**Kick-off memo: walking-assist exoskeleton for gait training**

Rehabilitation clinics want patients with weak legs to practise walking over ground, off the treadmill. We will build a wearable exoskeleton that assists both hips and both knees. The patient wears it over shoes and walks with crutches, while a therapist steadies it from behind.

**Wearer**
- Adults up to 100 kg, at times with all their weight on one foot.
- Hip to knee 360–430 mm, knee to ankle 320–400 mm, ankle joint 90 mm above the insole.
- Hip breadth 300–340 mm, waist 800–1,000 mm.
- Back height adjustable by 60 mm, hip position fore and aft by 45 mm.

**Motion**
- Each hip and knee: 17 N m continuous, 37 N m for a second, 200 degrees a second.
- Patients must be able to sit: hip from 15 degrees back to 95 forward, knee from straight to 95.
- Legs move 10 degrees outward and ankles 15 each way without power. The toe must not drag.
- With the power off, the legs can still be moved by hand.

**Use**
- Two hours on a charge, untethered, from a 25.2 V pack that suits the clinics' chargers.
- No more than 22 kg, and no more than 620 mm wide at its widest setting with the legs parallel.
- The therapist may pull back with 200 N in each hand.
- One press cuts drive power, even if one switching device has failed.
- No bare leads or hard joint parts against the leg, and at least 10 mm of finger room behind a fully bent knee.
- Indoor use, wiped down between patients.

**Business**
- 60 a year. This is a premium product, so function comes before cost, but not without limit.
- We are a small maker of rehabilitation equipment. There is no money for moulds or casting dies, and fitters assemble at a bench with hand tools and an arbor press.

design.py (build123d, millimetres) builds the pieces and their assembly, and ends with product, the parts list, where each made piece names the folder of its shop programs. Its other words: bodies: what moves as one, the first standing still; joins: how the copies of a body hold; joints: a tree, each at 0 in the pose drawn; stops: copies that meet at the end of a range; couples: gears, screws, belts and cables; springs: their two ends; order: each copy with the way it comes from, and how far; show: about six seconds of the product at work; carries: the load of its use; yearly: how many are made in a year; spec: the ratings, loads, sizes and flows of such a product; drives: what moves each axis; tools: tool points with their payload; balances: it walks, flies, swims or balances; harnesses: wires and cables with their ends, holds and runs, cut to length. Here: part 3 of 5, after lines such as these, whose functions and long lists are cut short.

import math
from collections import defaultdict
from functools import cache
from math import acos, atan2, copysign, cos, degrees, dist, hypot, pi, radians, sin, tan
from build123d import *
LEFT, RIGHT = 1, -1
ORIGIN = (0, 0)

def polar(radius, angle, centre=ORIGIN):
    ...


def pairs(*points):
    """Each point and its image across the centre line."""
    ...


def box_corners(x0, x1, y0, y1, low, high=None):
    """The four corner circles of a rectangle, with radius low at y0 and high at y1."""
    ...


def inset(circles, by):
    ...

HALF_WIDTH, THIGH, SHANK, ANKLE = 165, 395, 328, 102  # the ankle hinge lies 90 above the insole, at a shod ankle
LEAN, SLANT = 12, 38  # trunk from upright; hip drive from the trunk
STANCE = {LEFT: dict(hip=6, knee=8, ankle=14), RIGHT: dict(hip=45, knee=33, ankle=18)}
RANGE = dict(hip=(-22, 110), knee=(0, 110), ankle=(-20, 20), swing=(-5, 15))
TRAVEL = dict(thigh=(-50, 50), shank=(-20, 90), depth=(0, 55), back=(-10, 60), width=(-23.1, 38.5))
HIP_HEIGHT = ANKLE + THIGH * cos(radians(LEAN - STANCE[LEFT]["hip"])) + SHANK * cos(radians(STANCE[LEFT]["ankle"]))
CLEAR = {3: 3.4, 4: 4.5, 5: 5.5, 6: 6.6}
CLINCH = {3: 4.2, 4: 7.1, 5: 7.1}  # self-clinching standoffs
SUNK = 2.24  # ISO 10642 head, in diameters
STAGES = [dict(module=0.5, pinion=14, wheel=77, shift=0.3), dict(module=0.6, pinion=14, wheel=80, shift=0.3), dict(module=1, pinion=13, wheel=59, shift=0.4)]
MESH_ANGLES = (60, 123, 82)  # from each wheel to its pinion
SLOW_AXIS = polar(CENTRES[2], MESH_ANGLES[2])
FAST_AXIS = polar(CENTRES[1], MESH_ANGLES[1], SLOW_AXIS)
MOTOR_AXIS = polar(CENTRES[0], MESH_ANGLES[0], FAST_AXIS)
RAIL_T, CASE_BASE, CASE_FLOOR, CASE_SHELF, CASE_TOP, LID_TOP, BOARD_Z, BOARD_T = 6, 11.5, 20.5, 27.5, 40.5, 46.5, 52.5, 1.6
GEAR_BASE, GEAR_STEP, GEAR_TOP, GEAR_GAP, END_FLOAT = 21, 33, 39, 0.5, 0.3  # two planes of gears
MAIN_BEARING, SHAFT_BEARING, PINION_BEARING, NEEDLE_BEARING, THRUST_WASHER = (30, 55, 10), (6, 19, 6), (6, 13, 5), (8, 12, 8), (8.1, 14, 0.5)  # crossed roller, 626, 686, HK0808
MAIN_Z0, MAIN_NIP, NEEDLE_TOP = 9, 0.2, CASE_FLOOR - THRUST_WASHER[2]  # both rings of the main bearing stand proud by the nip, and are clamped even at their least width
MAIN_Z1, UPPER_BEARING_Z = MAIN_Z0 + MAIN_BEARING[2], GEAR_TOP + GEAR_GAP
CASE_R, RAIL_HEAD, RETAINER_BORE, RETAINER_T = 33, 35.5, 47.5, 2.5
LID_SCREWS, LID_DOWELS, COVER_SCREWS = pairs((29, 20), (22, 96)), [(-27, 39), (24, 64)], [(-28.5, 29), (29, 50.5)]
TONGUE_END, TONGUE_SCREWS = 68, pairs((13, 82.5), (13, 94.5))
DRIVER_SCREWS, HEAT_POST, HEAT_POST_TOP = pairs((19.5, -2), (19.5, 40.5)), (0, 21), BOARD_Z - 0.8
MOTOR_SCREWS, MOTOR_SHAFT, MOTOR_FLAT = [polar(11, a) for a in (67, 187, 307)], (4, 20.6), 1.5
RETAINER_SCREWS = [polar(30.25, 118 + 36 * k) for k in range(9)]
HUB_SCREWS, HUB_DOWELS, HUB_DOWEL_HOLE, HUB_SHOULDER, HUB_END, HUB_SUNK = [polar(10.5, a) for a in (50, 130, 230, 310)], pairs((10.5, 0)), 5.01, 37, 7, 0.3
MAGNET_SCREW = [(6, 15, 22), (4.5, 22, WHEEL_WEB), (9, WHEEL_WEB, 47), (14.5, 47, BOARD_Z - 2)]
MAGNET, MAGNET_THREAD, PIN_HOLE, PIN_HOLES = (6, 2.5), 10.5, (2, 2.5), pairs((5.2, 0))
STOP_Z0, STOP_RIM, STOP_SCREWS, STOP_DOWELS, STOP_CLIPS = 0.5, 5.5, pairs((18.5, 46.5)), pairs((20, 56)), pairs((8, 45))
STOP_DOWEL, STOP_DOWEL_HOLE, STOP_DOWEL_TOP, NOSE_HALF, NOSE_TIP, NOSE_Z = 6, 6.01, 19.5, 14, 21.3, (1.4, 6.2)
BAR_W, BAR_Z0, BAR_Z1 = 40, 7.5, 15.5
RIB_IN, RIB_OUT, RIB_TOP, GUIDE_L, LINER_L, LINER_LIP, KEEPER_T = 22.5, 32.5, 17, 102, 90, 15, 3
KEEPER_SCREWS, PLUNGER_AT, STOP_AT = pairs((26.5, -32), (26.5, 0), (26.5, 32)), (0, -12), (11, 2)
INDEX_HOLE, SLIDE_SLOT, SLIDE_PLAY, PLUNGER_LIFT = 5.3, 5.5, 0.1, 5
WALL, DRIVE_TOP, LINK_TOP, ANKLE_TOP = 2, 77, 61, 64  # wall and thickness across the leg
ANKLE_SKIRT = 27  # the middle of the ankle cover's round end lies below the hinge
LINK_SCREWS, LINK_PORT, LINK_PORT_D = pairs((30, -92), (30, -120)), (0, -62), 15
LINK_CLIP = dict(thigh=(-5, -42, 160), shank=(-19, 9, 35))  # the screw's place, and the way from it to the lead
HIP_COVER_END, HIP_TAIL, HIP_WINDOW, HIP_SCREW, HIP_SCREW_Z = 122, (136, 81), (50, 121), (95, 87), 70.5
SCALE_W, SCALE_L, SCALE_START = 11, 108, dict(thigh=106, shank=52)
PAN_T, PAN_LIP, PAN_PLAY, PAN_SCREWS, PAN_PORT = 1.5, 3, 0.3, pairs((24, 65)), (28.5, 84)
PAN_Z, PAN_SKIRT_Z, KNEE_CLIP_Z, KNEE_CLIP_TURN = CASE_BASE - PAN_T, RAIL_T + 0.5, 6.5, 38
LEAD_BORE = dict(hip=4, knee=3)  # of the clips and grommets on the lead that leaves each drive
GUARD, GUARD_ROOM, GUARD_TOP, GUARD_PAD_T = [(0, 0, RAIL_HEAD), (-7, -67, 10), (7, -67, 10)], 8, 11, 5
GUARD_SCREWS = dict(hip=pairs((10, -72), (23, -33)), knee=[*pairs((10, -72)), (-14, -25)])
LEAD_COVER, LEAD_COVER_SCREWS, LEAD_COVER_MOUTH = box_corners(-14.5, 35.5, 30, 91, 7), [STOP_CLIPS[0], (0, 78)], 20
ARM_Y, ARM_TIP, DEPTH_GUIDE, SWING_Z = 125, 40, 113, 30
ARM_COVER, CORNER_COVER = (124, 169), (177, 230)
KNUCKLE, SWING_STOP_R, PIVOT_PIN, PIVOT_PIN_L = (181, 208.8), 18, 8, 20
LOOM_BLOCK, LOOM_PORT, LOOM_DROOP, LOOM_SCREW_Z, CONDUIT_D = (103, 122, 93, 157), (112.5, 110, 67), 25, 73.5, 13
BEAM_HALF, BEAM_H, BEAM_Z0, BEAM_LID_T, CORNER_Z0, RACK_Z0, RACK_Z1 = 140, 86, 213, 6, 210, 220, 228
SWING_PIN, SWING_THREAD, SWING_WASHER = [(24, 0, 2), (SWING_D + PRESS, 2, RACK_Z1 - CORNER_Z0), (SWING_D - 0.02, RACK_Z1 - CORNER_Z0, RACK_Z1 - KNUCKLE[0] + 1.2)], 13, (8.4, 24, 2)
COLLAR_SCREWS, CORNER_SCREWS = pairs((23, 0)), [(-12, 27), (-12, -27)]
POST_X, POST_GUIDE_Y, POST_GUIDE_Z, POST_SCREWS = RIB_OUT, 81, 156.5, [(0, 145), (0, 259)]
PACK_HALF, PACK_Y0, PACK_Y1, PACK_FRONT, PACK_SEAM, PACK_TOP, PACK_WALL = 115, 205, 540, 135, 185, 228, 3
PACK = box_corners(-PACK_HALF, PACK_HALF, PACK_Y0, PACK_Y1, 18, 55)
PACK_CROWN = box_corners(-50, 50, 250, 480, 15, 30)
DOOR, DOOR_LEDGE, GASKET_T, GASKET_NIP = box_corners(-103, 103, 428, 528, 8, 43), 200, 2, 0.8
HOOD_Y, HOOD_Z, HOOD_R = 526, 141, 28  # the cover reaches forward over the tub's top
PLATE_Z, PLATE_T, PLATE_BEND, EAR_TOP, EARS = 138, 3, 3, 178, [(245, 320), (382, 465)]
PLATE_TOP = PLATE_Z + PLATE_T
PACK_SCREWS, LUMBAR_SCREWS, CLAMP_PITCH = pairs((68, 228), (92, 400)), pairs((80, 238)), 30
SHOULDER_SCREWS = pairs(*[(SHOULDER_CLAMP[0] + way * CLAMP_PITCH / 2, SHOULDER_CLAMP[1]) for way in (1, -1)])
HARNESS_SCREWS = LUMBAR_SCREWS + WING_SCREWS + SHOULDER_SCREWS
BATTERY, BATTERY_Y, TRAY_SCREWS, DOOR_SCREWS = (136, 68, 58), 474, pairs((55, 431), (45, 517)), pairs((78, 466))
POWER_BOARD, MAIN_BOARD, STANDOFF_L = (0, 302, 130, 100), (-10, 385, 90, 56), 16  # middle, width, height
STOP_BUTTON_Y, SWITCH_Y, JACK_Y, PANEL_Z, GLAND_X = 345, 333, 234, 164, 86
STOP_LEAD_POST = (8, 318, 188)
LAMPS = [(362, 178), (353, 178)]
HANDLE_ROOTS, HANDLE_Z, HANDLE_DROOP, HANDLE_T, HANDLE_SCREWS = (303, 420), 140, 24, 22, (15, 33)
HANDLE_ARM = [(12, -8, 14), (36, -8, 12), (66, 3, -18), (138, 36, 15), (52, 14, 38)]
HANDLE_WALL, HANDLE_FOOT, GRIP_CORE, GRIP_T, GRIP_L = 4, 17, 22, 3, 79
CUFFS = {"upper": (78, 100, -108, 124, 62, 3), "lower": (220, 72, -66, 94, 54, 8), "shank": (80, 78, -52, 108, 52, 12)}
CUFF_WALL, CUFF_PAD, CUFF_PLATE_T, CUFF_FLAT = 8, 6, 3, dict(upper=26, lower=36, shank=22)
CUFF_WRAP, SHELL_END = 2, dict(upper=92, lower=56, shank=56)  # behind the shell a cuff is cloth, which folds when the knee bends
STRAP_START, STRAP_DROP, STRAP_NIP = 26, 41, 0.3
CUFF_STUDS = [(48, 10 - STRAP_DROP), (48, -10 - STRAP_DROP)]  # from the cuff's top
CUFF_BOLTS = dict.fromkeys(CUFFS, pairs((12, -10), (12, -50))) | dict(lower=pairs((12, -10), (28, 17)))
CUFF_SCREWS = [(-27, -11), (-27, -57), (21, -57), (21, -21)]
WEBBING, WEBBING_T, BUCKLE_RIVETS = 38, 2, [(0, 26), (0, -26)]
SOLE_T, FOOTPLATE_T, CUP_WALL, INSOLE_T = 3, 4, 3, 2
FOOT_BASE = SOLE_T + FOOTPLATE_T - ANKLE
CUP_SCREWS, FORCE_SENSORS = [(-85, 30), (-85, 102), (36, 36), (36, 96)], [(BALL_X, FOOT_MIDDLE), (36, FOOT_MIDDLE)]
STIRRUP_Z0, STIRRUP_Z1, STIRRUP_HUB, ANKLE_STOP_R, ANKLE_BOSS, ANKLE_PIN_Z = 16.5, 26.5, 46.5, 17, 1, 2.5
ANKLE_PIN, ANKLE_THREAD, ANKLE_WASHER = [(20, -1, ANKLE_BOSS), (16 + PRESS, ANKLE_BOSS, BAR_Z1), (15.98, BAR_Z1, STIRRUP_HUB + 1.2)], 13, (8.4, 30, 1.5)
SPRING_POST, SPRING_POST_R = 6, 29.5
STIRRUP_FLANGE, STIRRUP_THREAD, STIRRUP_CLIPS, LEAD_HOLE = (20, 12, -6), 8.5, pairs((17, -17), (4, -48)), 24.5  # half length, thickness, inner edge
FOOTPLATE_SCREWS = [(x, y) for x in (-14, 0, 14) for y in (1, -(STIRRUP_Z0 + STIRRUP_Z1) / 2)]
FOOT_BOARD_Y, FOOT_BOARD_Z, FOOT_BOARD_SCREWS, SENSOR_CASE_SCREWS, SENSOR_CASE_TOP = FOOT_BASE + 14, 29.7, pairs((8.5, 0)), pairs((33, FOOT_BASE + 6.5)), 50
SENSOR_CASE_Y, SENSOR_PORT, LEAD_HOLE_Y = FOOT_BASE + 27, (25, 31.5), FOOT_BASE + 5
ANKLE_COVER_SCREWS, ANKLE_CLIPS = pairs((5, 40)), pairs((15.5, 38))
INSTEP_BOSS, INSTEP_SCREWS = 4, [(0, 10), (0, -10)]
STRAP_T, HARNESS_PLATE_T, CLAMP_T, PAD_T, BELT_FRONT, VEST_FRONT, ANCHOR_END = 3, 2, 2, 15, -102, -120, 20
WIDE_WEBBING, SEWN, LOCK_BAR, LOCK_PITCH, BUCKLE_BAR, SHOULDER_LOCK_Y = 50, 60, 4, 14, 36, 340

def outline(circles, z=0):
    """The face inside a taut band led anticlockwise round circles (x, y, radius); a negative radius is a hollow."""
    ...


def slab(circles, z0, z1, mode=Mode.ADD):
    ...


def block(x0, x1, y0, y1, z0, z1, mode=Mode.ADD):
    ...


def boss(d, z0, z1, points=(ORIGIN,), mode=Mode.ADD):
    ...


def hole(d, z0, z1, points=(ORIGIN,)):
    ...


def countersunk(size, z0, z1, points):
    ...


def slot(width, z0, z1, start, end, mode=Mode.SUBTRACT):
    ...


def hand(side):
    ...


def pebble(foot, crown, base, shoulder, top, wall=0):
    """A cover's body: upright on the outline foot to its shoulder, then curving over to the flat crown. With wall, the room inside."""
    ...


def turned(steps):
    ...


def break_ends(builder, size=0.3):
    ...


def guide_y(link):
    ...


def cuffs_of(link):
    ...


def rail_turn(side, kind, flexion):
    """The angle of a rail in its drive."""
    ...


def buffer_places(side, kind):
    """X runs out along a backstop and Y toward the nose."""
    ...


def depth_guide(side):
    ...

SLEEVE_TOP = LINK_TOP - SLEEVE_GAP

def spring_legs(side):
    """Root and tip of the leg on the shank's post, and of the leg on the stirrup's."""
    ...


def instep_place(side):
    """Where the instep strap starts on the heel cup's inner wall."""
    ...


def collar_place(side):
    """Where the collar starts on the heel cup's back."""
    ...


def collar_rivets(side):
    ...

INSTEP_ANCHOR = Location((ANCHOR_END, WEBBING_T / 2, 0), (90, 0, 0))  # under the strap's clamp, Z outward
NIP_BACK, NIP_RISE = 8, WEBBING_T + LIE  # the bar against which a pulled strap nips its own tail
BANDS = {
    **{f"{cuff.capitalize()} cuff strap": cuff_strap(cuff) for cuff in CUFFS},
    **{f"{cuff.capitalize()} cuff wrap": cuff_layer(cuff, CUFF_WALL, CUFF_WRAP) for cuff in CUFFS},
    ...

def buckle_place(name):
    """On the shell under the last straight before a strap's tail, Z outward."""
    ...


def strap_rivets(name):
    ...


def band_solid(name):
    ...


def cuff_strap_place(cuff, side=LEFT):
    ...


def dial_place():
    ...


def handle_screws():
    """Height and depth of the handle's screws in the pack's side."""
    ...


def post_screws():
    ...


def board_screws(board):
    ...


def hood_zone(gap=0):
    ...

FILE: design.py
def make_pack_tub():
    with BuildPart() as tub:
        slab(PACK, PACK_FRONT, PACK_SEAM)
        fillet(tub.edges().group_by(Axis.Z)[0], 5)
        slab(inset(PACK, PACK_WALL), PLATE_Z, PACK_SEAM, Mode.SUBTRACT)
        add(hood_zone(0.3), mode=Mode.SUBTRACT)
        for x, y in pairs((POST_X, PACK_Y0)):
            block(x - BAR_W / 2 - 0.5, x + BAR_W / 2 + 0.5, y - 1, y + 5, PLATE_TOP - 0.5, PLATE_TOP + 8.5, Mode.SUBTRACT)
        hole(14, PACK_FRONT, PLATE_Z, post_screws())
        countersunk(4, PACK_FRONT, PLATE_Z, PACK_SCREWS)
        hole(CLEAR[5], PACK_FRONT, PLATE_Z, HARNESS_SCREWS)
        with Locations(Plane.YZ):
            hole(CLEAR[5], -PACK_HALF, PACK_HALF, handle_screws())
            hole(8.2, 0, PACK_HALF, [(JACK_Y, PANEL_Z)])
            block(SWITCH_Y - 6.5, SWITCH_Y + 6.5, PANEL_Z - 9.6, PANEL_Z + 9.6, 0, PACK_HALF, Mode.SUBTRACT)
            hole(3.1, -PACK_HALF, 0, LAMPS)
        with Locations(Plane.ZX):
            hole(16.2, PACK_Y0, PACK_Y0 + PACK_WALL, [(PANEL_Z, x) for x in (GLAND_X, -GLAND_X)])
    return tub.part


@cache
def pack_dome(wall=0):
    return pebble(PACK, PACK_CROWN, PACK_SEAM, PACK_SEAM + 4, PACK_TOP, wall)


def under_dome(d, z0, points):
    """Columns from z0 up into the dome's wall."""
    with BuildPart() as columns:
        boss(d, PACK_SEAM, PACK_TOP, points)
        add(pack_dome(PACK_WALL / 2), mode=Mode.INTERSECT)
        if z0 < PACK_SEAM:
            boss(d, z0, PACK_SEAM, points)
        else:
            hole(d + 1, PACK_SEAM, z0, points)
    return columns.part


def make_pack_cover():
    with BuildPart() as lip:
        slab(PACK, HOOD_Z, PACK_SEAM)
        add(hood_zone(), mode=Mode.INTERSECT)
        slab(inset(PACK, PACK_WALL + 0.3), HOOD_Z - 2.5, PACK_SEAM)
        block(-PACK_HALF, PACK_HALF, PACK_Y0, HOOD_Y - HOOD_R, PLATE_Z, PACK_SEAM - 3, Mode.SUBTRACT)
        slab(inset(PACK, 1), PACK_SEAM, PACK_SEAM + 3)
        slab(inset(PACK, PACK_WALL + 1.8), PLATE_Z, PACK_SEAM + 3, Mode.SUBTRACT)
    with BuildPart() as well:
        slab(inset(DOOR, -2), DOOR_LEDGE - 2, PACK_TOP)
        add(pack_dome(PACK_WALL / 2), mode=Mode.INTERSECT)
    with BuildPart() as cover:
        add(pack_dome())
        add(pack_dome(PACK_WALL), mode=Mode.SUBTRACT)
        add(well.part)
        slab(DOOR, DOOR_LEDGE, PACK_TOP + 1, Mode.SUBTRACT)
        slab(inset(DOOR, 6), PACK_SEAM, DOOR_LEDGE, Mode.SUBTRACT)
        add(lip.part)
        add(under_dome(11, PLATE_TOP, PACK_SCREWS))
        hole(5, PLATE_TOP, PLATE_TOP + 8, PACK_SCREWS)
        hole(16.2, PACK_SEAM, PACK_TOP, [(0, STOP_BUTTON_Y)])
        *post, foot = STOP_LEAD_POST
        add(under_dome(8, foot, [post]))
        hole(4, foot, foot + 8, [post])
    return cover.part


def make_door_gasket():
    """The door's skirt squeezes it."""
    with BuildPart() as gasket:
        slab(inset(DOOR, 0.3), DOOR_LEDGE, DOOR_LEDGE + GASKET_T)
        slab(inset(DOOR, 6), DOOR_LEDGE, DOOR_LEDGE + GASKET_T, Mode.SUBTRACT)
    return gasket.part


TRAY_FLOOR, TRAY_LUG = PLATE_TOP + 3, PLATE_TOP + 5.6
BATTERY_PAD_T, BATTERY_BASE = 3, TRAY_FLOOR + 2
BATTERY_TOP = BATTERY_BASE + BATTERY[2]


def make_battery_door():
    pull, pull_floor = box_corners(-26, 26, 490, 508, 7), PACK_TOP - 14
    with BuildPart() as room:
        add(pack_dome(PACK_WALL))
        slab(inset(DOOR, 4), PACK_SEAM, PACK_TOP, Mode.INTERSECT)
        slab(inset(pull, -2.5), pull_floor - 2.5, PACK_TOP, Mode.SUBTRACT)
    with BuildPart() as door:
        add(pack_dome())
        slab(inset(DOOR, 1.5), DOOR_LEDGE + GASKET_T - GASKET_NIP, PACK_TOP + 1, Mode.INTERSECT)
        add(room.part, mode=Mode.SUBTRACT)
        slab(pull, pull_floor, PACK_TOP + 1, Mode.SUBTRACT)
        add(under_dome(13, BATTERY_TOP, DOOR_SCREWS + pairs((35, BATTERY_Y))))  # the inner two bear on the battery
        hole(CLEAR[4], BATTERY_TOP, PACK_TOP, DOOR_SCREWS)
        hole(8.5, BATTERY_TOP + 4, PACK_TOP, DOOR_SCREWS)
    return door.part


def make_battery_tray():
    half, y0, y1 = BATTERY[0] / 2 + 0.4, BATTERY_Y - BATTERY[1] / 2 - 0.4, BATTERY_Y + BATTERY[1] / 2 + 0.4
    room, neck, mouth, flare = box_corners(-half, half, y0, y1, 4), 170, 178, 3
    with BuildPart() as tray:
        slab(inset(room, -2.5), PLATE_TOP, neck)
        loft([outline(inset(room, -2.5), neck), outline(inset(room, -1.5 - flare), mouth)])
        boss(13, PLATE_TOP, BATTERY_TOP, DOOR_SCREWS)
        slot(8, PLATE_TOP, mouth - 1, *DOOR_SCREWS, Mode.ADD)
        boss(14, PLATE_TOP, TRAY_LUG, TRAY_SCREWS)
        slab(room, TRAY_FLOOR, neck, Mode.SUBTRACT)
        loft([outline(room, neck), outline(inset(room, -flare), mouth)], mode=Mode.SUBTRACT)
        hole(5, BATTERY_TOP - 8, BATTERY_TOP, DOOR_SCREWS)
        hole(CLEAR[4], PLATE_TOP, TRAY_LUG, TRAY_SCREWS)
        hole(CLINCH[4] + 0.5, PLATE_TOP, PLATE_TOP + 3.2, TRAY_SCREWS)
        boss(11, PLATE_TOP, BATTERY_BASE - 0.4, [(x, y) for x, y in SHOULDER_SCREWS if abs(x) < half])  # caps keep the screws' tips from the battery
        hole(8, PLATE_TOP, TRAY_FLOOR + 0.5, SHOULDER_SCREWS)
    return tray.part


def make_battery_pad():
    """The door squeezes it by a third."""
    with BuildPart() as pad:
        slab(box_corners(-48, 48, -25, 25, 5), 0, BATTERY_PAD_T)
    return pad.part


EAR_X = PACK_HALF - PACK_WALL
PLATE = box_corners(-100, 100, PACK_Y0 + 14, PACK_Y1 - 12, 6, 45)


def back_plate_holes():
    for window in (box_corners(-48, 48, 242, 324, 12), box_corners(-41, 21, 356, 420, 12), box_corners(-42, 42, 440, 505, 12)):
        slab(window, PLATE_Z, PLATE_TOP, Mode.SUBTRACT)
    hole(CLEAR[6], PLATE_Z, PLATE_TOP, post_screws())
    hole(CLEAR[4], PLATE_Z, PLATE_TOP, PACK_SCREWS)
    hole(CLINCH[5], PLATE_Z, PLATE_TOP, HARNESS_SCREWS)
    hole(CLINCH[4], PLATE_Z, PLATE_TOP, TRAY_SCREWS)
    for board in (POWER_BOARD, MAIN_BOARD):
        with Locations(board[:2]):
            hole(CLINCH[3], PLATE_Z, PLATE_TOP, board_screws(board))


def make_back_plate():
    with BuildPart() as plate:
        slab(PLATE, PLATE_Z, PLATE_TOP)
        for y0, y1 in EARS:
            with BuildSketch(Plane.XZ.offset(-y1)):
                add(outline(box_corners(-EAR_X, EAR_X, PLATE_Z, 250, PLATE_BEND + PLATE_T)))
                add(outline(box_corners(PLATE_T - EAR_X, EAR_X - PLATE_T, PLATE_TOP, 250, PLATE_BEND)), mode=Mode.SUBTRACT)
                Rectangle(3 * EAR_X, 2 * EAR_TOP, mode=Mode.INTERSECT)
            extrude(amount=y1 - y0)
        back_plate_holes()
        with Locations(Plane.YZ):
            hole(CLEAR[5], -EAR_X, EAR_X, handle_screws())
    return plate.part


def grip_centre():
    """Middle of the right handle's grip."""
    reach, out, _ = HANDLE_ARM[3]
    return PACK_HALF + out, sum(HANDLE_ROOTS) / 2 - reach * sin(radians(HANDLE_DROOP)), HANDLE_Z + reach * cos(radians(HANDLE_DROOP))


def arm_plane(side, root):
    """X back along a handle's arm and Y outward."""
    back = Vector(0, -sin(radians(HANDLE_DROOP)), cos(radians(HANDLE_DROOP)))
    return Plane((-side * PACK_HALF, root, HANDLE_Z), x_dir=back, z_dir=back.cross(Vector(-side, 0, 0)))


def handle_top(side):
    """On the upper arm's end, over the grip."""
    return arm_plane(side, HANDLE_ROOTS[1]).location * Pos(*HANDLE_ARM[3][:2], -side * HANDLE_T / 2) * Rot(90 + 90 * side, 0, 0)


def handle(side):
    with BuildPart() as arm:
        slab(HANDLE_ARM, -HANDLE_T / 2, HANDLE_T / 2)
        fillet(arm.edges().filter_by(Plane.XY), 7)
        block(-10, 100, -30, 0, -HANDLE_T, HANDLE_T, Mode.SUBTRACT)
        with BuildSketch():  # hollow beyond its foot
            add(outline(inset(HANDLE_ARM, HANDLE_WALL)))
            Rectangle(200, 2 * HANDLE_FOOT, mode=Mode.SUBTRACT)
        extrude(amount=HANDLE_T / 2 - HANDLE_WALL, both=True, mode=Mode.SUBTRACT)
        with Locations(Plane.ZX):
            hole(6, 0, 12, [(0, s) for s in HANDLE_SCREWS])
            hole(5, 0, HANDLE_FOOT, [(0, sum(HANDLE_SCREWS) / 2)])  # lets the powder out
    x, y, z = grip_centre()
    half = (HANDLE_ROOTS[1] - HANDLE_ROOTS[0] - HANDLE_T) / 2 + HANDLE_WALL + 1
    with BuildPart() as frame:
        with Locations(*[arm_plane(RIGHT, root) for root in HANDLE_ROOTS]):
            add(arm.part)
        with Locations(Plane.ZX):
            boss(GRIP_CORE, y - half, y + half, [(z, x)])
            hole(GRIP_CORE - 2 * HANDLE_WALL, y - half - HANDLE_WALL, y + half + HANDLE_WALL, [(z, x)])  # runs right through the arms' slanted walls
        with Locations(handle_top(RIGHT)):
            boss(11, -10, 0)
            hole(6, -10, 0)  # lets the powder out of the grip; a screw closes it
        hand(-side)
    return frame.part


def make_left_handle():
    return handle(LEFT)


def make_right_handle():
    return handle(RIGHT)


def make_handle_pad():
    """Under the upper arm, where a hand lifts."""
    with BuildPart() as pad:
        slab(inset(HANDLE_ARM, 7), -GRIP_T / 2, GRIP_T / 2)
        block(-10, 100, -30, 1, -GRIP_T, GRIP_T, Mode.SUBTRACT)
        hole(2 * GRIP_CORE, -GRIP_T, GRIP_T, [HANDLE_ARM[3][:2]])
    return pad.part


BANDS["Grip"] = dict(t=GRIP_T, width=GRIP_L, path=[(GRIP_CORE / 2, 356)])


def make_grip():
    return band_solid("Grip")


# ---------------------------------------------------------------- bare boards

DRIVER_PEGS, POWER_PEGS = [*pairs((-16.5, 12.3)), (0, 8.7)], pairs((-60.3, -25))  # Micro-Fit 3.0 sockets
BOARDS = {
    "Driver board": ([(0, 0, 24), *box_corners(-24, 24, 0, 45, 2)[2:]], DRIVER_SCREWS),
    "Foot board": (box_corners(-19, 19, -9.5, 9.5, 1), FOOT_BOARD_SCREWS),
    **{name: (box_corners(-b[2] / 2, b[2] / 2, -b[3] / 2, b[3] / 2, 2), board_screws(b)) for name, b in (("Power board", POWER_BOARD), ("Main board", MAIN_BOARD))},
}


def bare_board(name, pegs=()):
    with BuildPart() as board:
        slab(BOARDS[name][0], 0, BOARD_T)
        hole(3.2, 0, BOARD_T, BOARDS[name][1])
        for peg in pegs:
            hole(3, 0, BOARD_T, [peg])
    return board.part


def make_driver_board():
    return bare_board("Driver board", DRIVER_PEGS)


def make_foot_board():
    return bare_board("Foot board")


def make_power_board():
    return bare_board("Power board", POWER_PEGS)


def make_main_board():
    return bare_board("Main board")


# ---------------------------------------------------------------- bought parts


def socket(across, top, depth):
    with BuildSketch(Plane.XY.offset(top)) as key:
        RegularPolygon(across / 2, 6, major_radius=False)
    extrude(key.sketch, amount=-depth, mode=Mode.SUBTRACT)


def hexagon(across, z0, z1):
    with BuildSketch(Plane.XY.offset(z0)) as flats:
        RegularPolygon(across / 2, 6, major_radius=False)
    extrude(flats.sketch, amount=z1 - z0)


def dome(d, crown, z0, z1):
    with BuildSketch(Plane.XZ) as half:
        with BuildLine():
            ThreePointArc((d / 2, z0), (0.36 * d + 0.14 * crown, z0 + 0.62 * (z1 - z0)), (crown / 2, z1))
            Polyline((crown / 2, z1), (0, z1), (0, z0), (d / 2, z0))
        make_face()
    revolve(half.sketch, Axis.Z)


def make_fastener(standard, d, length):
    """Screws, inserts and rivets hang from z = 0; dowels and standoffs stand on it."""
    key = {3: 2, 4: 2.5, 5: 3, 6: 4, 8: 5}.get(d)
    with BuildPart() as part:
        if standard == "ISO2338":
            boss(d, 0, length)
            break_ends(part, 0.4)
        elif standard == "STANDOFF":
            boss(CLINCH[d], 0, length)
            hole(d, 0, length)
        elif standard == "INSERT":
            boss(d + 1, -length, 0)
            hole(d, -length, 0)
        else:
            boss(d, -length, 0)
        if standard == "ISO10642":
            Cone(d / 2, SUNK * d / 2, (SUNK - 1) * d / 2, align=(Align.CENTER, Align.CENTER, Align.MAX))
            socket(key, 0, 0.44 * d)
        elif standard == "ISO7380":
            dome((1.9 if d < 6 else 1.75) * d, 0.8 * d, 0, 0.55 * d)
            socket(key, 0.55 * d, 0.33 * d)
        elif standard == "ISO4762":
            boss(1.5 * d + 1, 0, d)
            socket(key + 0.5, d, 0.55 * d)
        elif standard == "ISO4026":
            socket(d / 2, 0, 0.45 * d)
        elif standard == "RIVET":
            dome(1.75 * d, 0.2 * d, 0, 0.6 * d)
            dome(1.75 * d, 0.2 * d, -length, -length - 0.6 * d)
    return part.part


HARDENED_DOWEL_PIN_D = 8  # diameter, m6
HARDENED_DOWEL_PIN_L = 20  # length over all
HARDENED_DOWEL_PIN_C = 1.6  # length of the lead chamfer, 15 degrees


def make_hardened_dowel_pin_pin():
    with BuildPart() as pin:
        with Locations((0, 0, HARDENED_DOWEL_PIN_C)):
            Cylinder(HARDENED_DOWEL_PIN_D / 2, HARDENED_DOWEL_PIN_L - HARDENED_DOWEL_PIN_C, align=(Align.CENTER, Align.CENTER, Align.MIN))
        fillet(pin.edges().sort_by(Axis.Z)[-1], 0.08 * HARDENED_DOWEL_PIN_D)  # the end that is struck
        Cone(HARDENED_DOWEL_PIN_D / 2 - HARDENED_DOWEL_PIN_C * math.tan(math.radians(15)), HARDENED_DOWEL_PIN_D / 2, HARDENED_DOWEL_PIN_C, align=(Align.CENTER, Align.CENTER, Align.MIN))  # the lead
    return pin.part


def make_ring(bore, outside, width):
    with BuildPart() as ring:
        boss(outside, 0, width)
        if bore:
            hole(bore, 0, width)
    return ring.part


def make_inner_ring(bore, outside, width):
    return make_ring(bore, bore + 0.32 * (outside - bore), width)


def make_outer_ring(bore, outside, width):
    return make_ring(bore + 0.32 * (outside - bore) + 0.1, outside, width)


ROLLER_CIRCLE, ROLLER = 42.1, 3.8

def make_crossed_roller_ring(outer):
    """The row of rollers is one ridge on the inner ring, in the V of the outer."""
    bore, outside, width = MAIN_BEARING
    p, h, c = ROLLER_CIRCLE / 2, ROLLER * 0.707, width / 2
    face, back = (p + 0.25, outside / 2) if outer else (p - 0.25, bore / 2)
    track = [(face + h, c)] if outer else [(p, c - h), (p + h, c), (p, c + h)]
    with BuildPart() as ring:
        with BuildSketch(Plane.XZ):
            with BuildLine():
                Polyline((back, 0), (face, 0), (face, c - h), *track, (face, c + h), (face, width), (back, width), close=True)
            make_face()
        revolve(axis=Axis.Z)
        chamfer(ring.edges().filter_by(GeomType.CIRCLE).group_by(SortBy.RADIUS)[-1 if outer else 0], 0.5)
    return ring.part


NEEDLE, NEEDLES, NEEDLE_WALL = 1.5, 15, 0.5


def make_needle_cup():
    bore, outside, width = NEEDLE_BEARING
    with BuildPart() as cup:
        boss(outside, 0, width)
        fillet(cup.edges().filter_by(GeomType.CIRCLE), 0.8 * NEEDLE_WALL)
        hole(outside - 2 * NEEDLE_WALL, NEEDLE_WALL, width - NEEDLE_WALL)
        hole(bore + 0.4 * NEEDLE, 0, width)
    return cup.part


def make_needle_cage():
    bore, _, width = NEEDLE_BEARING
    with BuildPart() as cage:
        boss(bore + 1.5 * NEEDLE, NEEDLE_WALL + 0.1, width - NEEDLE_WALL - 0.1)
        hole(bore + 0.6 * NEEDLE, 0, width)
        boss(NEEDLE - 0.02, 1.1, width - 1.1, [polar((bore + NEEDLE) / 2, 360 * k / NEEDLES) for k in range(NEEDLES)])
    return cage.part


def make_bush(bore, length, flange):
    with BuildPart() as bush:
        turned([(bore + 2, 1 - length, 0), (flange, 0, 1)])
        hole(bore + 0.04, -length, 1)
    return bush.part


def make_grommet(bore):
    """The panel lies under z = 0."""
    with BuildPart() as grommet:
        turned([(bore + 5, 0, 1.5), (bore + 5, -PAN_T - 1.5, -PAN_T)])
        fillet(grommet.edges().filter_by(GeomType.CIRCLE), 0.6)
        boss(bore + 2, -PAN_T, 0)
        hole(bore, -PAN_T - 1.5, 1.5)
    return grommet.part


def make_nut(d, across, height):
    with BuildPart() as nut:
        hexagon(across, 0, height)
        hole(d, 0, height)
    return nut.part


def make_plunger_body():
    with BuildPart() as body:
        boss(10, -7, 0)
        hexagon(12, 0, 4)
        hole(5.06, -7, 4)
    return body.part


def make_plunger_pin():
    with BuildPart() as pin:
        turned([(5, -7 - PLUNGER_LIFT, 4.3), (14, 4.3, 11), (21, 11, 15)])
        break_ends(pin, 0.4)
        dome(20, 6, 15, 18)
    return pin.part


def make_ring_plunger_pin():
    """Its ring lies folded flat."""
    with BuildPart() as pin:
        turned([(5, -7 - PLUNGER_LIFT, 4.3), (9, 4.3, 8.3)])
        break_ends(pin, 0.4)
        with Locations((*polar(11, 225), 6.3)):
            Torus(11, 1)
    return pin.part


MOTOR_LEADS = pairs((6, -26.5))


def make_motor_stator():
    with BuildPart() as stator:
        turned([(9.98, -2, 0), (32, 0, 4.5), (43, 4.5, 6), (36, 6, 23)])
        block(-12, 12, -29, 0, 4.5, 6)  # sensor board's tab
        hole(4.1, -2, 23)
        hole(3, 0, 5, MOTOR_SCREWS)
    return stator.part


def make_motor_rotor():
    with BuildPart() as rotor:
        boss(42.8, 8, 26.7)
        chamfer(rotor.edges().group_by(Axis.Z)[-1], 1.5)
        hole(37, 8, 23.1)
        boss(MOTOR_SHAFT[0] - 0.02, -MOTOR_SHAFT[1], 24)
        block(MOTOR_FLAT - 0.02, 3, -2, 2, -MOTOR_SHAFT[1], -10, Mode.SUBTRACT)
    return rotor.part


CLIP_REACH = 8


def make_clip(bore):
    """The screw stands at the origin and the lead runs along Y."""
    with BuildPart() as clip:
        boss(8, 0, 2)
        block(0, CLIP_REACH, -4, 4, 0, 2)
        with Locations(Plane.ZX):
            boss(bore + 2, -4, 4, [(bore / 2 + 1, CLIP_REACH)])
            hole(bore, -4, 4, [(bore / 2 + 1, CLIP_REACH)])
        hole(3.2, 0, 2)
    return clip.part


def make_buckle_base():
    with BuildPart() as base:
        slab(box_corners(-10, 10, -31, 31, 4), 0, WEBBING_T)
        slab(box_corners(-10, 10, -22, 22, 2), 0, 9)
        block(-10, 10, -WEBBING / 2, WEBBING / 2, 0, WEBBING_T - 0.3, Mode.SUBTRACT)
        hole(3.2, 0, WEBBING_T, BUCKLE_RIVETS)
    return base.part


def make_buckle_lever():
    with BuildPart() as lever:
        slab(box_corners(-11, 11, -14, 14, 4), 9, 14)
        fillet(lever.edges().group_by(Axis.Z)[-1], 2)
    return lever.part


def make_cuff_dial():
    with BuildPart() as dial:
        turned([(7.8, -6, 0), (12, 0, 5), (20, 5, 19)])
        fillet(dial.edges().group_by(Axis.Z)[-1], 2)
    return dial.part


def ladder(width, bars):
    """Round bars along Z, at these places, between two cheeks."""
    half = width / 2 + 0.5
    boss(LOCK_BAR, -half, half, bars)
    cheek = box_corners(min(bars)[0] - 4, max(bars)[0] + 4, -3.5, NIP_RISE + 3.5, 4)
    for z in (half, -half - 3):
        slab(cheek, z, z + 3)


def make_ladder_lock(width, ends):
    """Webbing is adjusted at these ends."""
    with BuildPart() as lock:
        ladder(width, pairs((LOCK_PITCH / 2, 0)) + [(way * (LOCK_PITCH / 2 + NIP_BACK), NIP_RISE) for way in ends])
    return lock.part


def make_harness_buckle(way):
    """The socket on +X, or the tongue on -X."""
    with BuildPart() as half:
        block(-10 + 0.1 * way, way * (BUCKLE_BAR - 6), -4, 4, -29.5, 29.5)
        fillet(half.edges(), 2)
        ladder(WIDE_WEBBING, [(way * (BUCKLE_BAR + out), rise) for out, rise in ((-10, 0), (0, 0), (NIP_BACK, NIP_RISE))])
        if way > 0:
            slot(5, -33, 33, (-2, 0), (10, 0), Mode.ADD)  # release tabs
            block(-11, 14, -1.6, 1.6, -15.1, 15.1, Mode.SUBTRACT)
        else:
            block(-11, 13.8, -1.5, 1.5, -15, 15)
    return half.part


BATTERY_SOCKET = (BATTERY[0] / 2, -22, 45)


def make_battery():
    with BuildPart() as battery:
        slab(box_corners(-BATTERY[0] / 2, BATTERY[0] / 2, -BATTERY[1] / 2, BATTERY[1] / 2, 5), 0, BATTERY[2])
        with Locations(BATTERY_SOCKET):
            block(-8.2, 0, -4.2, 4.2, -7.85, 7.85, Mode.SUBTRACT)  # XT60
            with Locations(Plane.YZ):
                boss(3.5, -8.2, -0.2, [(0, -3.6), (0, 3.6)])
    return battery.part


def make_stop_button():
    with BuildPart() as button:
        turned([(15.5, -28, -10), (16, -10, 0), (20, 0, 5)])
        hole(12.2, -6, 5)
        for y in (-5.25, -1.75, 1.75, 5.25):
            block(-1.4, 1.4, y - 0.25, y + 0.25, -34, -28)
    return button.part


def make_stop_head():
    with BuildPart() as head:
        turned([(12, -1.5, 13), (30, 13, 21)])
        dome(30, 10, 21, 27)
    return head.part


def make_power_switch():
    with BuildPart() as switch:
        block(-9.5, 9.5, -6.35, 6.35, -11, 0)
        block(-10.5, 10.5, -7.5, 7.5, 0, 2)
        block(-8.3, 8.3, -5, 5, 2, 4.5)
        block(-10, 10, -3, 3, -5, -PACK_WALL)  # snap wings
        for x in (-3.5, 3.5):
            block(x - 0.4, x + 0.4, -2.4, 2.4, -17, -11)
    return switch.part


def make_charge_socket():
    with BuildPart() as jack:
        turned([(6.5, -13, -8), (8, -8, 0), (10, 0, 2)])
        hole(5.6, -7, 2)
        boss(2.1, -7, 0)
    return jack.part


def make_lamp():
    with BuildPart() as lamp:
        turned([(3.8, 0, 1), (3, 1, 3.7)])
        dome(3, 0.4, 3.7, 5.2)
        block(-1.5, 1.5, -0.25, 0.25, -4, 0)
    return lamp.part


def make_gland():
    with BuildPart() as gland:
        turned([(16, -8, 0), (18, 4, 18)])
        hexagon(19, 0, 4)
        hole(11, -8, 0)
        hole(CONDUIT_D, 0, 18)
    return gland.part


# ---------------------------------------------------------------- where each copy sits, what it moves with, and when it goes in

PELVIS = Pos(0, 0, HIP_HEIGHT) * Rot(0, -LEAN, 0)
BACK = PELVIS * Plane.YZ.location
BEAM = BACK * Pos(0, ARM_Y)
FLIP, UPRIGHT = Rot(180, 0, 0), Rot(-90, 0, 0)
X, Y, Z = Vector(1, 0, 0), Vector(0, 1, 0), Vector(0, 0, 1)
SIDES = {LEFT: "left", RIGHT: "right"}
FASTENERS = {"Countersunk screw": "ISO10642", "Button screw": "ISO7380", "Cap screw": "ISO4762", "Set screw": "ISO4026", "Dowel": "ISO2338", "Insert": "INSERT", "Rivet": "RIVET", "Standoff": "STANDOFF"}
places, bodies = defaultdict(list), {"pelvis": []}
joins, joints, stops, couples, drives, springs = [], [], [], [], [], []
marks = {}  # what the wiring is fastened to: name -> copy
clipping = []  # the clips are folded round the leads and screwed down once these are laid


def point(at, *xyz):
    return [round(v, 3) for v in (at * Pos(*(xyz or (0, 0, 0)))).position]


def heading(at, way):
    return [round(v, 6) for v in (at * Pos(Vector(way).normalized())).position - at.position]


def place_of(copy):
    piece, _, number = copy.rpartition("-")
    return places[piece][int(number) - 1]


def handed(side, piece):
    return f"{SIDES[side].capitalize()} {piece}"


def over(side):
    """Turns a flat piece over for the right side."""
    return Rot(0, 0 if side == LEFT else 180, 0)


def clip_place(side, x, y, turn, z=0):
    return Pos(side * x, y, z) * Rot(0, 0, 90 - side * (90 - turn))


class Bench:
    """A sub-assembly. A copy comes in from its own +Z unless another way is given."""

    def __init__(self, name, body):
        self.name, self.body, self.steps = name, body, []

    def copy(self, piece, at, body=None, **held):
        places[piece].append(at)
        name = f"{piece}-{len(places[piece])}"
        bodies.setdefault(body or self.body, []).append(name)
        joins.extend([name, other, how] for how, other in held.items())
        return name

    def step(self, names, at, way=Z, travel=40):
        how = {"in_place": way} if isinstance(way, str) else {"from": heading(at, way), "travel": travel}
        self.steps.append({"put": names, **(how if any("put" in step for step in self.steps) else {})})

    def put(self, piece, at, way=Z, travel=40, body=None, **held):
        name = self.copy(piece, at, body, **held)
        self.step([name], at, way, travel)
        return name

    def many(self, piece, at, points, z, turn=Rot(), travel=30, body=None, **held):
        names = [self.copy(piece, at * Pos(x, y, z) * turn, body, **held) for x, y in points]
        self.step(names, at * turn, Z, travel)
        return names

    def mount(self, bench, at, way=Z, travel=40):
        self.steps.append({"group": bench.name, "steps": bench.steps})
        self.step([f"@{bench.name}"], at, way, travel)

    def bearing(self, kind, at, turning, way=Z, **held):
        rings = [self.copy(f"{kind} bearing outer ring", at, **held), self.copy(f"{kind} bearing inner ring", at, turning)]
        self.step(rings, at, way)
        return rings[1]

    def clip(self, mark, bore, at, body=None, screw="Button screw M3x6"):
        marks[mark] = self.put(f"Lead clip {bore}", at, travel=20, body=body)
        self.put(screw, at * Pos(0, 0, 2), travel=20, body=body)
        self.after_wiring()

    def after_wiring(self):
        """The last two steps, a clamp and its screws, wait until the leads are laid."""
        clipping.extend([self.steps.pop(-2), self.steps.pop()])

    def liners(self, at, spread=0):
        self.step([self.copy("Liner", at * Rot(0, 0, a) * Pos(spread, 0)) for a in (0, 180)], at)

    def guide(self, at):
        self.liners(at)
        self.put("Keeper", at)

    def keeper_screws(self, at, points=KEEPER_SCREWS):
        self.many("Countersunk screw M4x10", at, points, RIB_TOP + KEEPER_T)

    def plunger(self, name, at, kind, body=None):
        self.step([self.copy(f"{kind} body", at, body), self.copy(f"{kind} pin", at, f"{name} pin")], at, travel=20)
        joint(f"{name} lock", "slide", body or self.body, f"{name} pin", at, Z, (0, PLUNGER_LIFT))

    def adjuster(self, name, travel, at, on, moves, way, bar, body=None, kind="Ring plunger"):
        """The stop screw and the plunger of a guide, and its slide."""
        screw = self.put("Button screw M5x12", at * Pos(*STOP_AT) * FLIP, travel=20, body=body)
        self.plunger(name, at * Pos(*PLUNGER_AT) * FLIP, kind, body)
        joint(name, "slide", on, moves, at, way, travel, [screw, bar], after={f"{name} lock": PLUNGER_LIFT}, holds_by=[bodies[f"{name} pin"][0], bar], lifted=moves != "backpack")

    def buckle(self, name, at, rivet):
        self.step([self.copy(f"Buckle {part}", at * buckle_place(name)) for part in ("base", "lever")], at * buckle_place(name), travel=20)
        strap = self.put(name, at, "threaded")
        for place in strap_rivets(name):
            self.put(rivet, at * place, travel=15)
        return strap


def joint(name, kind, on, moves, at, axis, limits=None, meeting=None, **more):
    joints.append({"name": name, "type": kind, "on": on, "moves": moves, "at": point(at), "axis": heading(at, axis), **({"range": list(limits)} if limits else {}), **more})
    if meeting:
        stops.extend({"joint": name, "at": end, "between": meeting} for end in limits)


def reach(side, name):
    return [end - STANCE[side][name] for end in RANGE[name]]


def drive(side, kind, at, fixed, moving):
    name = f"{SIDES[side]} {kind}"
    sense = side if kind == "knee" else -side
    angles = [rail_turn(side, kind, STANCE[side][kind])]
    for stage, toward in zip(STAGES[::-1], MESH_ANGLES[::-1]):
        angles.append(toward + 180 + (180 - (angles[-1] - toward) * stage["wheel"]) / stage["pinion"])
    output, slow, fast, rotor = (at * Pos(*axis) * Rot(0, 0, angle) for axis, angle in zip((ORIGIN, SLOW_AXIS, FAST_AXIS, MOTOR_AXIS), angles))

    unit = Bench(f"{name} drive", fixed)
    case = marks[f"{name} case"] = unit.put("Gearcase", at)
    cage = slow * Pos(0, 0, NEEDLE_TOP - NEEDLE_BEARING[2])
    unit.step([unit.copy("Needle cup", cage, press=case), unit.copy("Needle cage", cage, f"{name} slow shaft")], at)
    unit.put("Thrust washer", slow * Pos(0, 0, NEEDLE_TOP))
    ring = unit.bearing("Shaft", fast * Pos(0, 0, CASE_SHELF - SHAFT_BEARING[2]), f"{name} fast shaft", press=case)
    unit.bearing("Pinion", rotor * Pos(0, 0, CASE_SHELF - PINION_BEARING[2]), f"{name} rotor", press=case)
    wheels, pinions = {}, {}

    def gears(speed, place, way, **held):
        cluster = Bench(f"{name} {speed} gears", f"{name} {speed} shaft")
        pinions[speed] = cluster.put(f"{speed.capitalize()} shaft", place, **held)
        wheels[speed] = cluster.put(f"{speed.capitalize()} wheel", place, way, press=pinions[speed])
        unit.mount(cluster, at)

    gears("fast", fast, -Z, press=ring)  # on an anvil under the inner ring, before pan and stop block cover its hole
    pan = Bench(f"{name} pan", fixed)
    floor = pan.put(handed(side, f"{kind} pan"), at * Rot(0, 0, side * SLANT if kind == "hip" else 0))
    marks[f"{name} grommet"] = pan.put(f"Grommet {LEAD_BORE[kind]}", at * Pos(side * PAN_PORT[0], PAN_PORT[1], CASE_BASE), -Z, 10, glue=floor)  # bedded in silicone
    unit.mount(pan, at, -Z)
    rear, front = PAN_SCREWS[::side]
    unit.many("Button screw M3x6", at, [front, rear] if kind == "hip" else [front], PAN_Z, FLIP)
    unit.bearing("Main", at * Pos(0, 0, MAIN_Z0), moving, -Z)
    unit.put("Bearing retainer", at, -Z)
    unit.many("Countersunk screw M3x8", at, RETAINER_SCREWS, MAIN_Z0 - RETAINER_T, FLIP)
    unit.many("Dowel 6x16", at, STOP_DOWELS, STOP_DOWEL_TOP, FLIP, press=case)
    marks[f"{name} stop"] = unit.put("Stop block", at, -Z)
    unit.many("Countersunk screw M4x20", at, STOP_SCREWS, STOP_Z0, FLIP)
    hub = Bench(f"{name} output", moving)
    wheels["output"] = hub.put("Output wheel", output)
    hub.many("Dowel 5x16", output, HUB_DOWELS, 17, FLIP, press=wheels["output"])
    unit.mount(hub, at, travel=50)
    gears("slow", slow, Z)

    motor = Bench(f"{name} motor", fixed)
    parts = [motor.copy("Motor stator", at * Pos(*MOTOR_AXIS, LID_TOP)), motor.copy("Motor rotor", rotor * Pos(0, 0, LID_TOP), f"{name} rotor")]
    motor.step(parts, at)
    marks[f"{name} motor"] = parts[0]
    pinions["motor"] = motor.put("Motor pinion", rotor, -Z, body=f"{name} rotor", glue=parts[1])  # retaining compound
    top = Bench(f"{name} lid", fixed)
    lid = top.put("Gearcase lid", at)
    for speed, place in (("fast", fast), ("slow", slow)):
        top.bearing("Shaft", place * Pos(0, 0, UPPER_BEARING_Z), f"{name} {speed} shaft", -Z, press=lid)
    top.mount(motor, at)
    top.many("Countersunk screw M3x10", at * Pos(*MOTOR_AXIS), MOTOR_SCREWS, CASE_TOP, FLIP)
    unit.many("Dowel 4x10", at, LID_DOWELS, CASE_TOP - 6, press=case)
    unit.mount(top, at)
    front_top = next(p for p in LID_SCREWS[2:] if p[0] * side < 0)
    unit.many("Cap screw M3x14", at, [p for p in LID_SCREWS if p != front_top], LID_TOP)
    unit.clip(f"{name} in", 4, at * Pos(*front_top, LID_TOP) * Rot(0, 0, 90 + 90 * side), screw="Cap screw M3x14")
    carrier = unit.put("Magnet screw", output, body=moving)
    unit.put("Encoder magnet", output * Pos(0, 0, MAGNET_SCREW[-1][2] - MAGNET[1]), body=moving, glue=carrier)
    unit.put("Thermal pad", at * Pos(*HEAT_POST, HEAT_POST_TOP), glue=lid)
    marks[f"{name} board"] = unit.put("Driver board", at * Pos(0, 0, BOARD_Z))
    marks[f"{name} closed"] = unit.many("Button screw M3x6", at, DRIVER_SCREWS, BOARD_Z + BOARD_T)[-1]
    if kind == "hip":
        unit.clip(f"{name} out", LEAD_BORE[kind], at * clip_place(side, *STOP_CLIPS[1], 0, STOP_Z0) * FLIP)
    else:
        unit.clip(f"{name} out", LEAD_BORE[kind], at * clip_place(side, *PAN_SCREWS[0], KNEE_CLIP_TURN, KNEE_CLIP_Z) * FLIP, screw="Button screw M3x12")

    joint(name, "hinge", fixed, moving, at, sense * Z, reach(side, kind))
    leader = name
    for follower, place, stage, pair in ((f"{name} slow shaft", slow, 2, ("slow", "output")), (f"{name} fast shaft", fast, 1, ("fast", "slow")), (f"{name} rotor", rotor, 0, ("motor", "fast"))):
        joint(follower, "hinge", fixed, follower, place * Pos(0, 0, GEAR_STEP), sense * Z)
        couples.append({"follows": follower, "drive": leader, "ratio": -STAGES[stage]["wheel"] / STAGES[stage]["pinion"], "between": [pinions[pair[0]], wheels[pair[1]]]})
        leader = follower
    # 0.13 N m at 3.2 A and 4800 rpm, through 142.6 to 1 at 92%; the peak is at 7 A
    drives.append({"joint": name, "by": parts, "rated": 17, "peak": 37, "speed": 200, "brake": False})
    return unit


def cuff(main, side, name, rail_at, body):
    drop, height, front, _, radius, off = CUFFS[name]
    top = rail_at * Pos(0, -drop)
    at = top * Pos(0, -height / 2) * UPRIGHT
    studs, screws = ([(side * x, y) for x, y in points] for points in (CUFF_STUDS, CUFF_SCREWS))
    bench = Bench(f"{SIDES[side]} {name} cuff", body)
    shell = bench.put(handed(side, f"{name} cuff"), at)
    bench.many("Insert M4x6", top, studs, STRAP_NIP - CUFF_PLATE_T - WEBBING_T, press=shell)
    bench.many("Insert M4x6", top, screws, -CUFF_PLATE_T, press=shell)
    if name == "shank":
        dial = Plane(dial_place())
        bench.put("Cuff dial", at * Plane((side * dial.origin.X, dial.origin.Y, dial.origin.Z), z_dir=(side * dial.z_dir.X, dial.z_dir.Y, 0)).location, glue=shell)
    strap = bench.buckle(f"{name.capitalize()} cuff strap", at * cuff_strap_place(name, side), "Rivet 3x8")
    bench.put(handed(side, "lower cuff plate" if name == "lower" else "cuff plate"), top)
    bench.many("Countersunk screw M4x8", top, screws, 0)
    bench.many("Button screw M4x10", top, studs, 0)
    main.mount(bench, top, -Z, 20)
    main.many("Button screw M5x10", top, CUFF_BOLTS[name], -CUFF_PLATE_T, FLIP, 35, body)
    lining, way = at * over(side) * Location((front + CUFF_WALL, off + radius + CUFF_FLAT[name], 0), (0, 0, -90)), (-side if name == "lower" else side) * Z
    wrap = main.put(f"{name.capitalize()} cuff wrap", lining * Pos(0, CUFF_WRAP / 2), "wound", body=body, glue=shell, sew=strap)
    main.put(f"{name.capitalize()} cuff pad", lining * Pos(0, CUFF_WRAP + CUFF_PAD / 2), way, height + 2, body, glue=wrap)


def link(side, kind, name, at):
    bench, axis = Bench(f"{SIDES[side]} {name} rail", f"{SIDES[side]} {name}"), f"{SIDES[side]} {kind}"
    marks[bench.name] = bench.put(handed(side, f"{name} rail"), at)
    for place, end in zip(buffer_places(side, kind), reach(side, kind)):
        piece = "Thin buffer" if kind == "knee" and end < 0 else "Buffer"
        meeting = [bench.copy(piece, at * place, glue=marks[bench.name]), marks[f"{axis} stop"]]
        bench.step(meeting[:1], at)
        stops.append({"joint": axis, "at": end, "between": meeting})
    bench.guide(at * Pos(0, guide_y(name)))
    bench.keeper_screws(at * Pos(0, guide_y(name)))
    return bench


def foot(side, at):
    name = f"{SIDES[side]} foot"
    flat = at * Pos(0, FOOT_BASE) * UPRIGHT
    bench = Bench(name, name)
    stirrup = marks[name] = bench.put("Stirrup", at)
    bench.put("Ankle bush", at * Pos(0, 0, STIRRUP_HUB), press=stirrup)
    bench.put("Ankle bush", at * Pos(0, 0, STIRRUP_Z0) * FLIP, press=stirrup)
    bench.put("Dowel 6x16", at * Pos(0, -SPRING_POST_R, STIRRUP_Z0), press=stirrup)
    gasket = bench.put("Sensor gasket", at * Pos(0, 0, STIRRUP_Z1 + GASKET_T / 2) * over(side), side * Z, glue=stirrup)
    marks[f"{name} grommet"] = bench.put("Grommet 3", at * Pos(side * SENSOR_PORT[0], SENSOR_CASE_Y, SENSOR_PORT[1]) * UPRIGHT, -Y, glue=gasket)
    marks[f"{name} board"] = bench.put("Foot board", at * Pos(0, FOOT_BOARD_Y, FOOT_BOARD_Z) * Rot(0, 0, 90 - 90 * side))
    bench.many("Button screw M3x6", at * Pos(0, FOOT_BOARD_Y), FOOT_BOARD_SCREWS, FOOT_BOARD_Z + BOARD_T)
    for mark, screw in zip(("in", "waist"), STIRRUP_CLIPS[::2]):
        bench.clip(f"{name} {mark}", 3, at * clip_place(side, *screw, 0, STIRRUP_Z1))
    plate = bench.put(handed(side, "footplate"), flat, -Z)
    bench.many("Countersunk screw M4x10", flat, FOOTPLATE_SCREWS, -FOOTPLATE_T, FLIP)
    marks[f"{name} toe"], marks[f"{name} heel"] = bench.many("Force sensor", flat, [(side * x, y) for x, y in FORCE_SENSORS], 0, glue=plate)
    bench.put("Sole", flat * Pos(0, 0, -FOOTPLATE_T - SOLE_T / 2) * over(side), -side * Z, glue=plate)
    return bench


def sandal(side, flat):
    bench = Bench(f"{SIDES[side]} sandal", f"{SIDES[side]} foot")
    cup = bench.put(handed(side, "heel cup"), flat)
    anchor, nipped = flat * instep_place(side) * INSTEP_ANCHOR, WEBBING_T - STRAP_NIP
    bench.many("Insert M4x6", anchor, INSTEP_SCREWS, 0, press=cup)
    bench.put("Heel collar", flat * collar_place(side), "wound", glue=cup)
    for place in collar_rivets(side):
        bench.put("Rivet 3x5", flat * place, travel=15)
    strap = bench.buckle("Instep strap", flat * instep_place(side), "Rivet 3x5")
    bench.put("Instep clamp", anchor * Pos(0, 0, nipped))
    bench.many("Button screw M4x10", anchor, INSTEP_SCREWS, nipped + CLAMP_T)
    bench.put("Instep pad", flat * instep_place(side) * Pos(BANDS["Instep strap"]["path"][0], (WEBBING_T + CUFF_PAD) / 2), -side * Z, travel=80, glue=strap)
    return bench, cup


def cover(bench, piece, at, body, inserts, insert_frame, z, travel=80):
    shell = Bench(f"{body} {piece.lower().removeprefix('left ').removeprefix('right ')}", body)
    name = shell.put(piece, at)
    shell.many("Insert M3x6", insert_frame, inserts, z, FLIP, press=name)
    bench.mount(shell, at, travel=travel)
    return shell, name


def trim(shell, name, at):
    for piece in ("Inset", "Axis ring", "Axis cap"):
        shell.put(piece, at * Pos(0, 0, DRIVE_TOP - 1), glue=name)


def side_frame(side):
    return PELVIS * Plane((0, -side * HALF_WIDTH, 0), x_dir=(side, 0, 0), z_dir=(0, -side, 0)).location


def leg(side, main, slider):
    s, root = SIDES[side], side_frame(side)
    slide = root * depth_guide(side)
    hip = root * Rot(0, 0, -side * SLANT)
    thigh = root * Rot(0, 0, -side * STANCE[side]["hip"])
    knee = thigh * Pos(0, -THIGH)
    shank = knee * Rot(0, 0, side * STANCE[side]["knee"])
    ankle = shank * Pos(0, -SHANK)
    sole = ankle * Rot(0, 0, -side * STANCE[side]["ankle"])

    # side swing
    pivot = slide * Pos(0, -DEPTH_GUIDE, SWING_Z) * UPRIGHT
    knuckle = Bench(f"{s} depth arm", f"{s} depth arm")
    arm = knuckle.put("Depth arm", slide)
    knuckle.put("Swing bush", pivot * Pos(0, 0, KNUCKLE[1]), press=arm)
    knuckle.put("Swing bush", pivot * Pos(0, 0, KNUCKLE[0]) * FLIP, press=arm)
    dowel = knuckle.put("Stop pin 8x20", pivot * Pos(*polar(SWING_STOP_R, 90 + 45 * side), CORNER_Z0 + 5.5 - PIVOT_PIN_L), press=arm)
    main.mount(knuckle, slide, -Y)
    pin_end = pivot * Pos(0, 0, RACK_Z1 - SWING_PIN[-1][2]) * FLIP
    main.put("Swing washer", pin_end, body=f"{s} corner")
    main.put("Button screw M8x12", pin_end * Pos(0, 0, SWING_WASHER[2]), body=f"{s} corner")
    joint(f"{s} swing", "hinge", f"{s} corner", f"{s} depth arm", pivot * Pos(0, 0, sum(KNUCKLE) / 2), -side * Z, RANGE["swing"], [dowel, slider], holds_by="load", lifted=True)

    # hip to ankle
    bench = Bench(f"{s} leg", f"{s} hip arm")
    bench.put(handed(side, "hip carrier"), root)
    bench.guide(slide)
    bench.keeper_screws(slide, [p for p in KEEPER_SCREWS if p[1]])
    marks[f"{s} loom block"] = bench.put(handed(side, "loom block"), root)
    marks[f"{s} loom cap"] = bench.put(handed(side, "loom cap"), root)
    bench.many("Cap screw M4x65", slide, [p for p in KEEPER_SCREWS if not p[1]], LOOM_SCREW_Z, travel=75)
    bench.after_wiring()
    for kind, limb, drive_at, rail_at, end, fixed, screw, z in (
        ("hip", "thigh", hip, thigh, knee, f"{s} hip arm", "M5x25", 0),
        ("knee", "shank", knee, shank, ankle, f"{s} lower thigh", "M5x16", BAR_Z0),
    ):
        bench.mount(drive(side, kind, drive_at, fixed, f"{s} {limb}"), drive_at)
        bench.many(f"Countersunk screw {screw}", drive_at, TONGUE_SCREWS, z, FLIP, body=fixed)
        bench.mount(link(side, kind, limb, rail_at), rail_at, -Z, 20)
        bench.many("Countersunk screw M5x16", rail_at, HUB_SCREWS, HUB_SUNK, FLIP, body=f"{s} {limb}")
        bench.clip(f"{s} {limb} in", LEAD_BORE[kind], rail_at * clip_place(side, *LINK_CLIP[limb]) * FLIP, f"{s} {limb}")
        bar = marks[f"{s} {limb} slider"] = bench.put(f"{limb.capitalize()} slider", end, -Y, 180, f"{s} lower {limb}")
        bench.adjuster(f"{s} {limb} length", TRAVEL[limb], rail_at * Pos(0, guide_y(limb)), f"{s} {limb}", f"{s} lower {limb}", -Y, bar, f"{s} {limb}")
    lower = f"{s} lower shank"
    dowel = bench.put("Stop pin 8x20", ankle * Pos(0, ANKLE_STOP_R, ANKLE_PIN_Z), body=lower, press=bar)
    bench.clip(f"{s} ankle out", 3, ankle * clip_place(side, *ANKLE_CLIPS[0], 0, BAR_Z1), lower)
    bench.put("Dowel 6x45", ankle * Pos(0, SPRING_POST_R, ANKLE_PIN_Z), body=lower, press=bar)
    pin = bench.put("Ankle pin", ankle, -Z, 60, lower, press=bar)
    bench.put("Ankle pad", ankle, -Z, 20, lower, glue=pin)
    bench.mount(foot(side, sole), sole)
    spring = bench.put(handed(side, "toe spring"), ankle, body=lower)
    springs.append({"copy": spring, **{end: [body, point(ankle, *tip)] for end, body, (_, tip) in zip(("from", "to"), (lower, f"{s} foot"), spring_legs(side))}})
    bench.put("Ankle washer", ankle * Pos(0, 0, ANKLE_PIN[-1][2]), body=lower)
    bench.put("Button screw M8x12", ankle * Pos(0, 0, ANKLE_PIN[-1][2] + ANKLE_WASHER[2]), body=lower)
    joint(f"{s} ankle", "hinge", lower, f"{s} foot", ankle * Pos(0, 0, STIRRUP_Z1), -side * Z, reach(side, "ankle"), [dowel, marks[f"{s} foot"]], holds_by="load", lifted=True)
    flat = sole * Pos(0, FOOT_BASE) * UPRIGHT
    upper, cup = sandal(side, flat)
    bench.mount(upper, flat)
    bench.steps[-1] = {"put": bench.steps[-1]["put"], "path": [[6 * v for v in heading(flat, Z)], [140 * v for v in heading(flat, Y)]]}
    bench.many("Countersunk screw M4x8", flat, [(side * x, y) for x, y in CUP_SCREWS], CUP_WALL, travel=15, body=f"{s} foot")
    bench.put("Insole", flat * Pos(0, 0, CUP_WALL + INSOLE_T / 2) * over(side), -X, 240, f"{s} foot", glue=cup)
    main.mount(bench, slide, -Y, 140)
    main.adjuster(f"{s} depth", TRAVEL["depth"], slide, f"{s} depth arm", f"{s} hip arm", -Y, arm, f"{s} hip arm")


def leg_covers(side, main):
    s, root = SIDES[side], side_frame(side)
    slide = root * depth_guide(side)
    hip, knee, ankle, sole = (place_of(marks[f"{s} {name}"]) for name in ("hip case", "knee case", "shank slider", "foot"))
    main.put("Corner cover", slide, travel=80, body=f"{s} corner")
    main.many("Button screw M3x8", slide * Plane.ZX.location, [(SWING_Z - x, y) for x, y in CORNER_SCREWS], CORNER_COVER[1] - DEPTH_GUIDE, body=f"{s} corner")
    shell, name = cover(main, handed(side, "hip cover"), root, f"{s} hip arm", COVER_SCREWS, hip, LID_TOP)
    trim(shell, name, hip)
    shell.put("Sight pane", root * Pos(side * HIP_WINDOW[0], HIP_WINDOW[1], DRIVE_TOP - 1), glue=name)
    main.many("Countersunk screw M3x40", hip, COVER_SCREWS, CASE_BASE, FLIP, 60, f"{s} hip arm")
    main.put("Cap screw M4x65", root * Pos(side * HIP_SCREW[0], HIP_SCREW[1], HIP_SCREW_Z), travel=75, body=f"{s} hip arm")
    main.put(handed(side, "lead cover"), hip, -Z, 22, f"{s} hip arm")
    main.many("Countersunk screw M3x16", hip, [(side * x, y) for x, y in LEAD_COVER_SCREWS], -GUARD_ROOM - WALL, FLIP, 20, f"{s} hip arm")
    shell, name = cover(main, handed(side, "knee cover"), knee, f"{s} lower thigh", COVER_SCREWS, knee, LID_TOP)
    trim(shell, name, knee)
    shell.put("Length scale", knee * Pos(0, SCALE_START["thigh"], SLEEVE_TOP - 1), glue=name)
    main.many("Countersunk screw M3x40", knee, COVER_SCREWS, CASE_BASE, FLIP, 60, f"{s} lower thigh")
    main.put(handed(side, "sensor case"), sole, body=f"{s} foot")
    main.many("Button screw M3x30", sole, SENSOR_CASE_SCREWS, SENSOR_CASE_TOP, travel=35, body=f"{s} foot")
    shell, name = cover(main, handed(side, "ankle cover"), ankle * Pos(0, -ANKLE_SKIRT), f"{s} lower shank", ANKLE_COVER_SCREWS, ankle, BAR_Z1)
    shell.put("Length scale", ankle * Pos(0, SCALE_START["shank"] - ANKLE_SKIRT, SLEEVE_TOP - 1), glue=name)
    main.many("Countersunk screw M3x12", ankle, ANKLE_COVER_SCREWS, BAR_Z0, FLIP, 15, f"{s} lower shank")
    for kind, limb in (("hip", "thigh"), ("knee", "shank")):
        at = place_of(marks[f"{s} {limb} rail"])
        cover(main, "Thigh cover" if limb == "thigh" else handed(side, "shank cover"), at, f"{s} {limb}", LINK_SCREWS, at, RAIL_T)
        main.many("Countersunk screw M3x12", at, LINK_SCREWS, 0, FLIP, 15, f"{s} {limb}")
        shield = main.put("Hip guard" if kind == "hip" else handed(side, "knee guard"), at, -Z, 20, f"{s} {limb}")
        main.many("Countersunk screw M3x16", at, [(side * x, y) for x, y in GUARD_SCREWS[kind]], -GUARD_TOP, FLIP, 20, f"{s} {limb}")
        main.put("Guard pad", at, -Z, 20, f"{s} {limb}", glue=shield)
        for size in cuffs_of(limb):
            cuff(main, side, size, at, f"{s} {limb}")
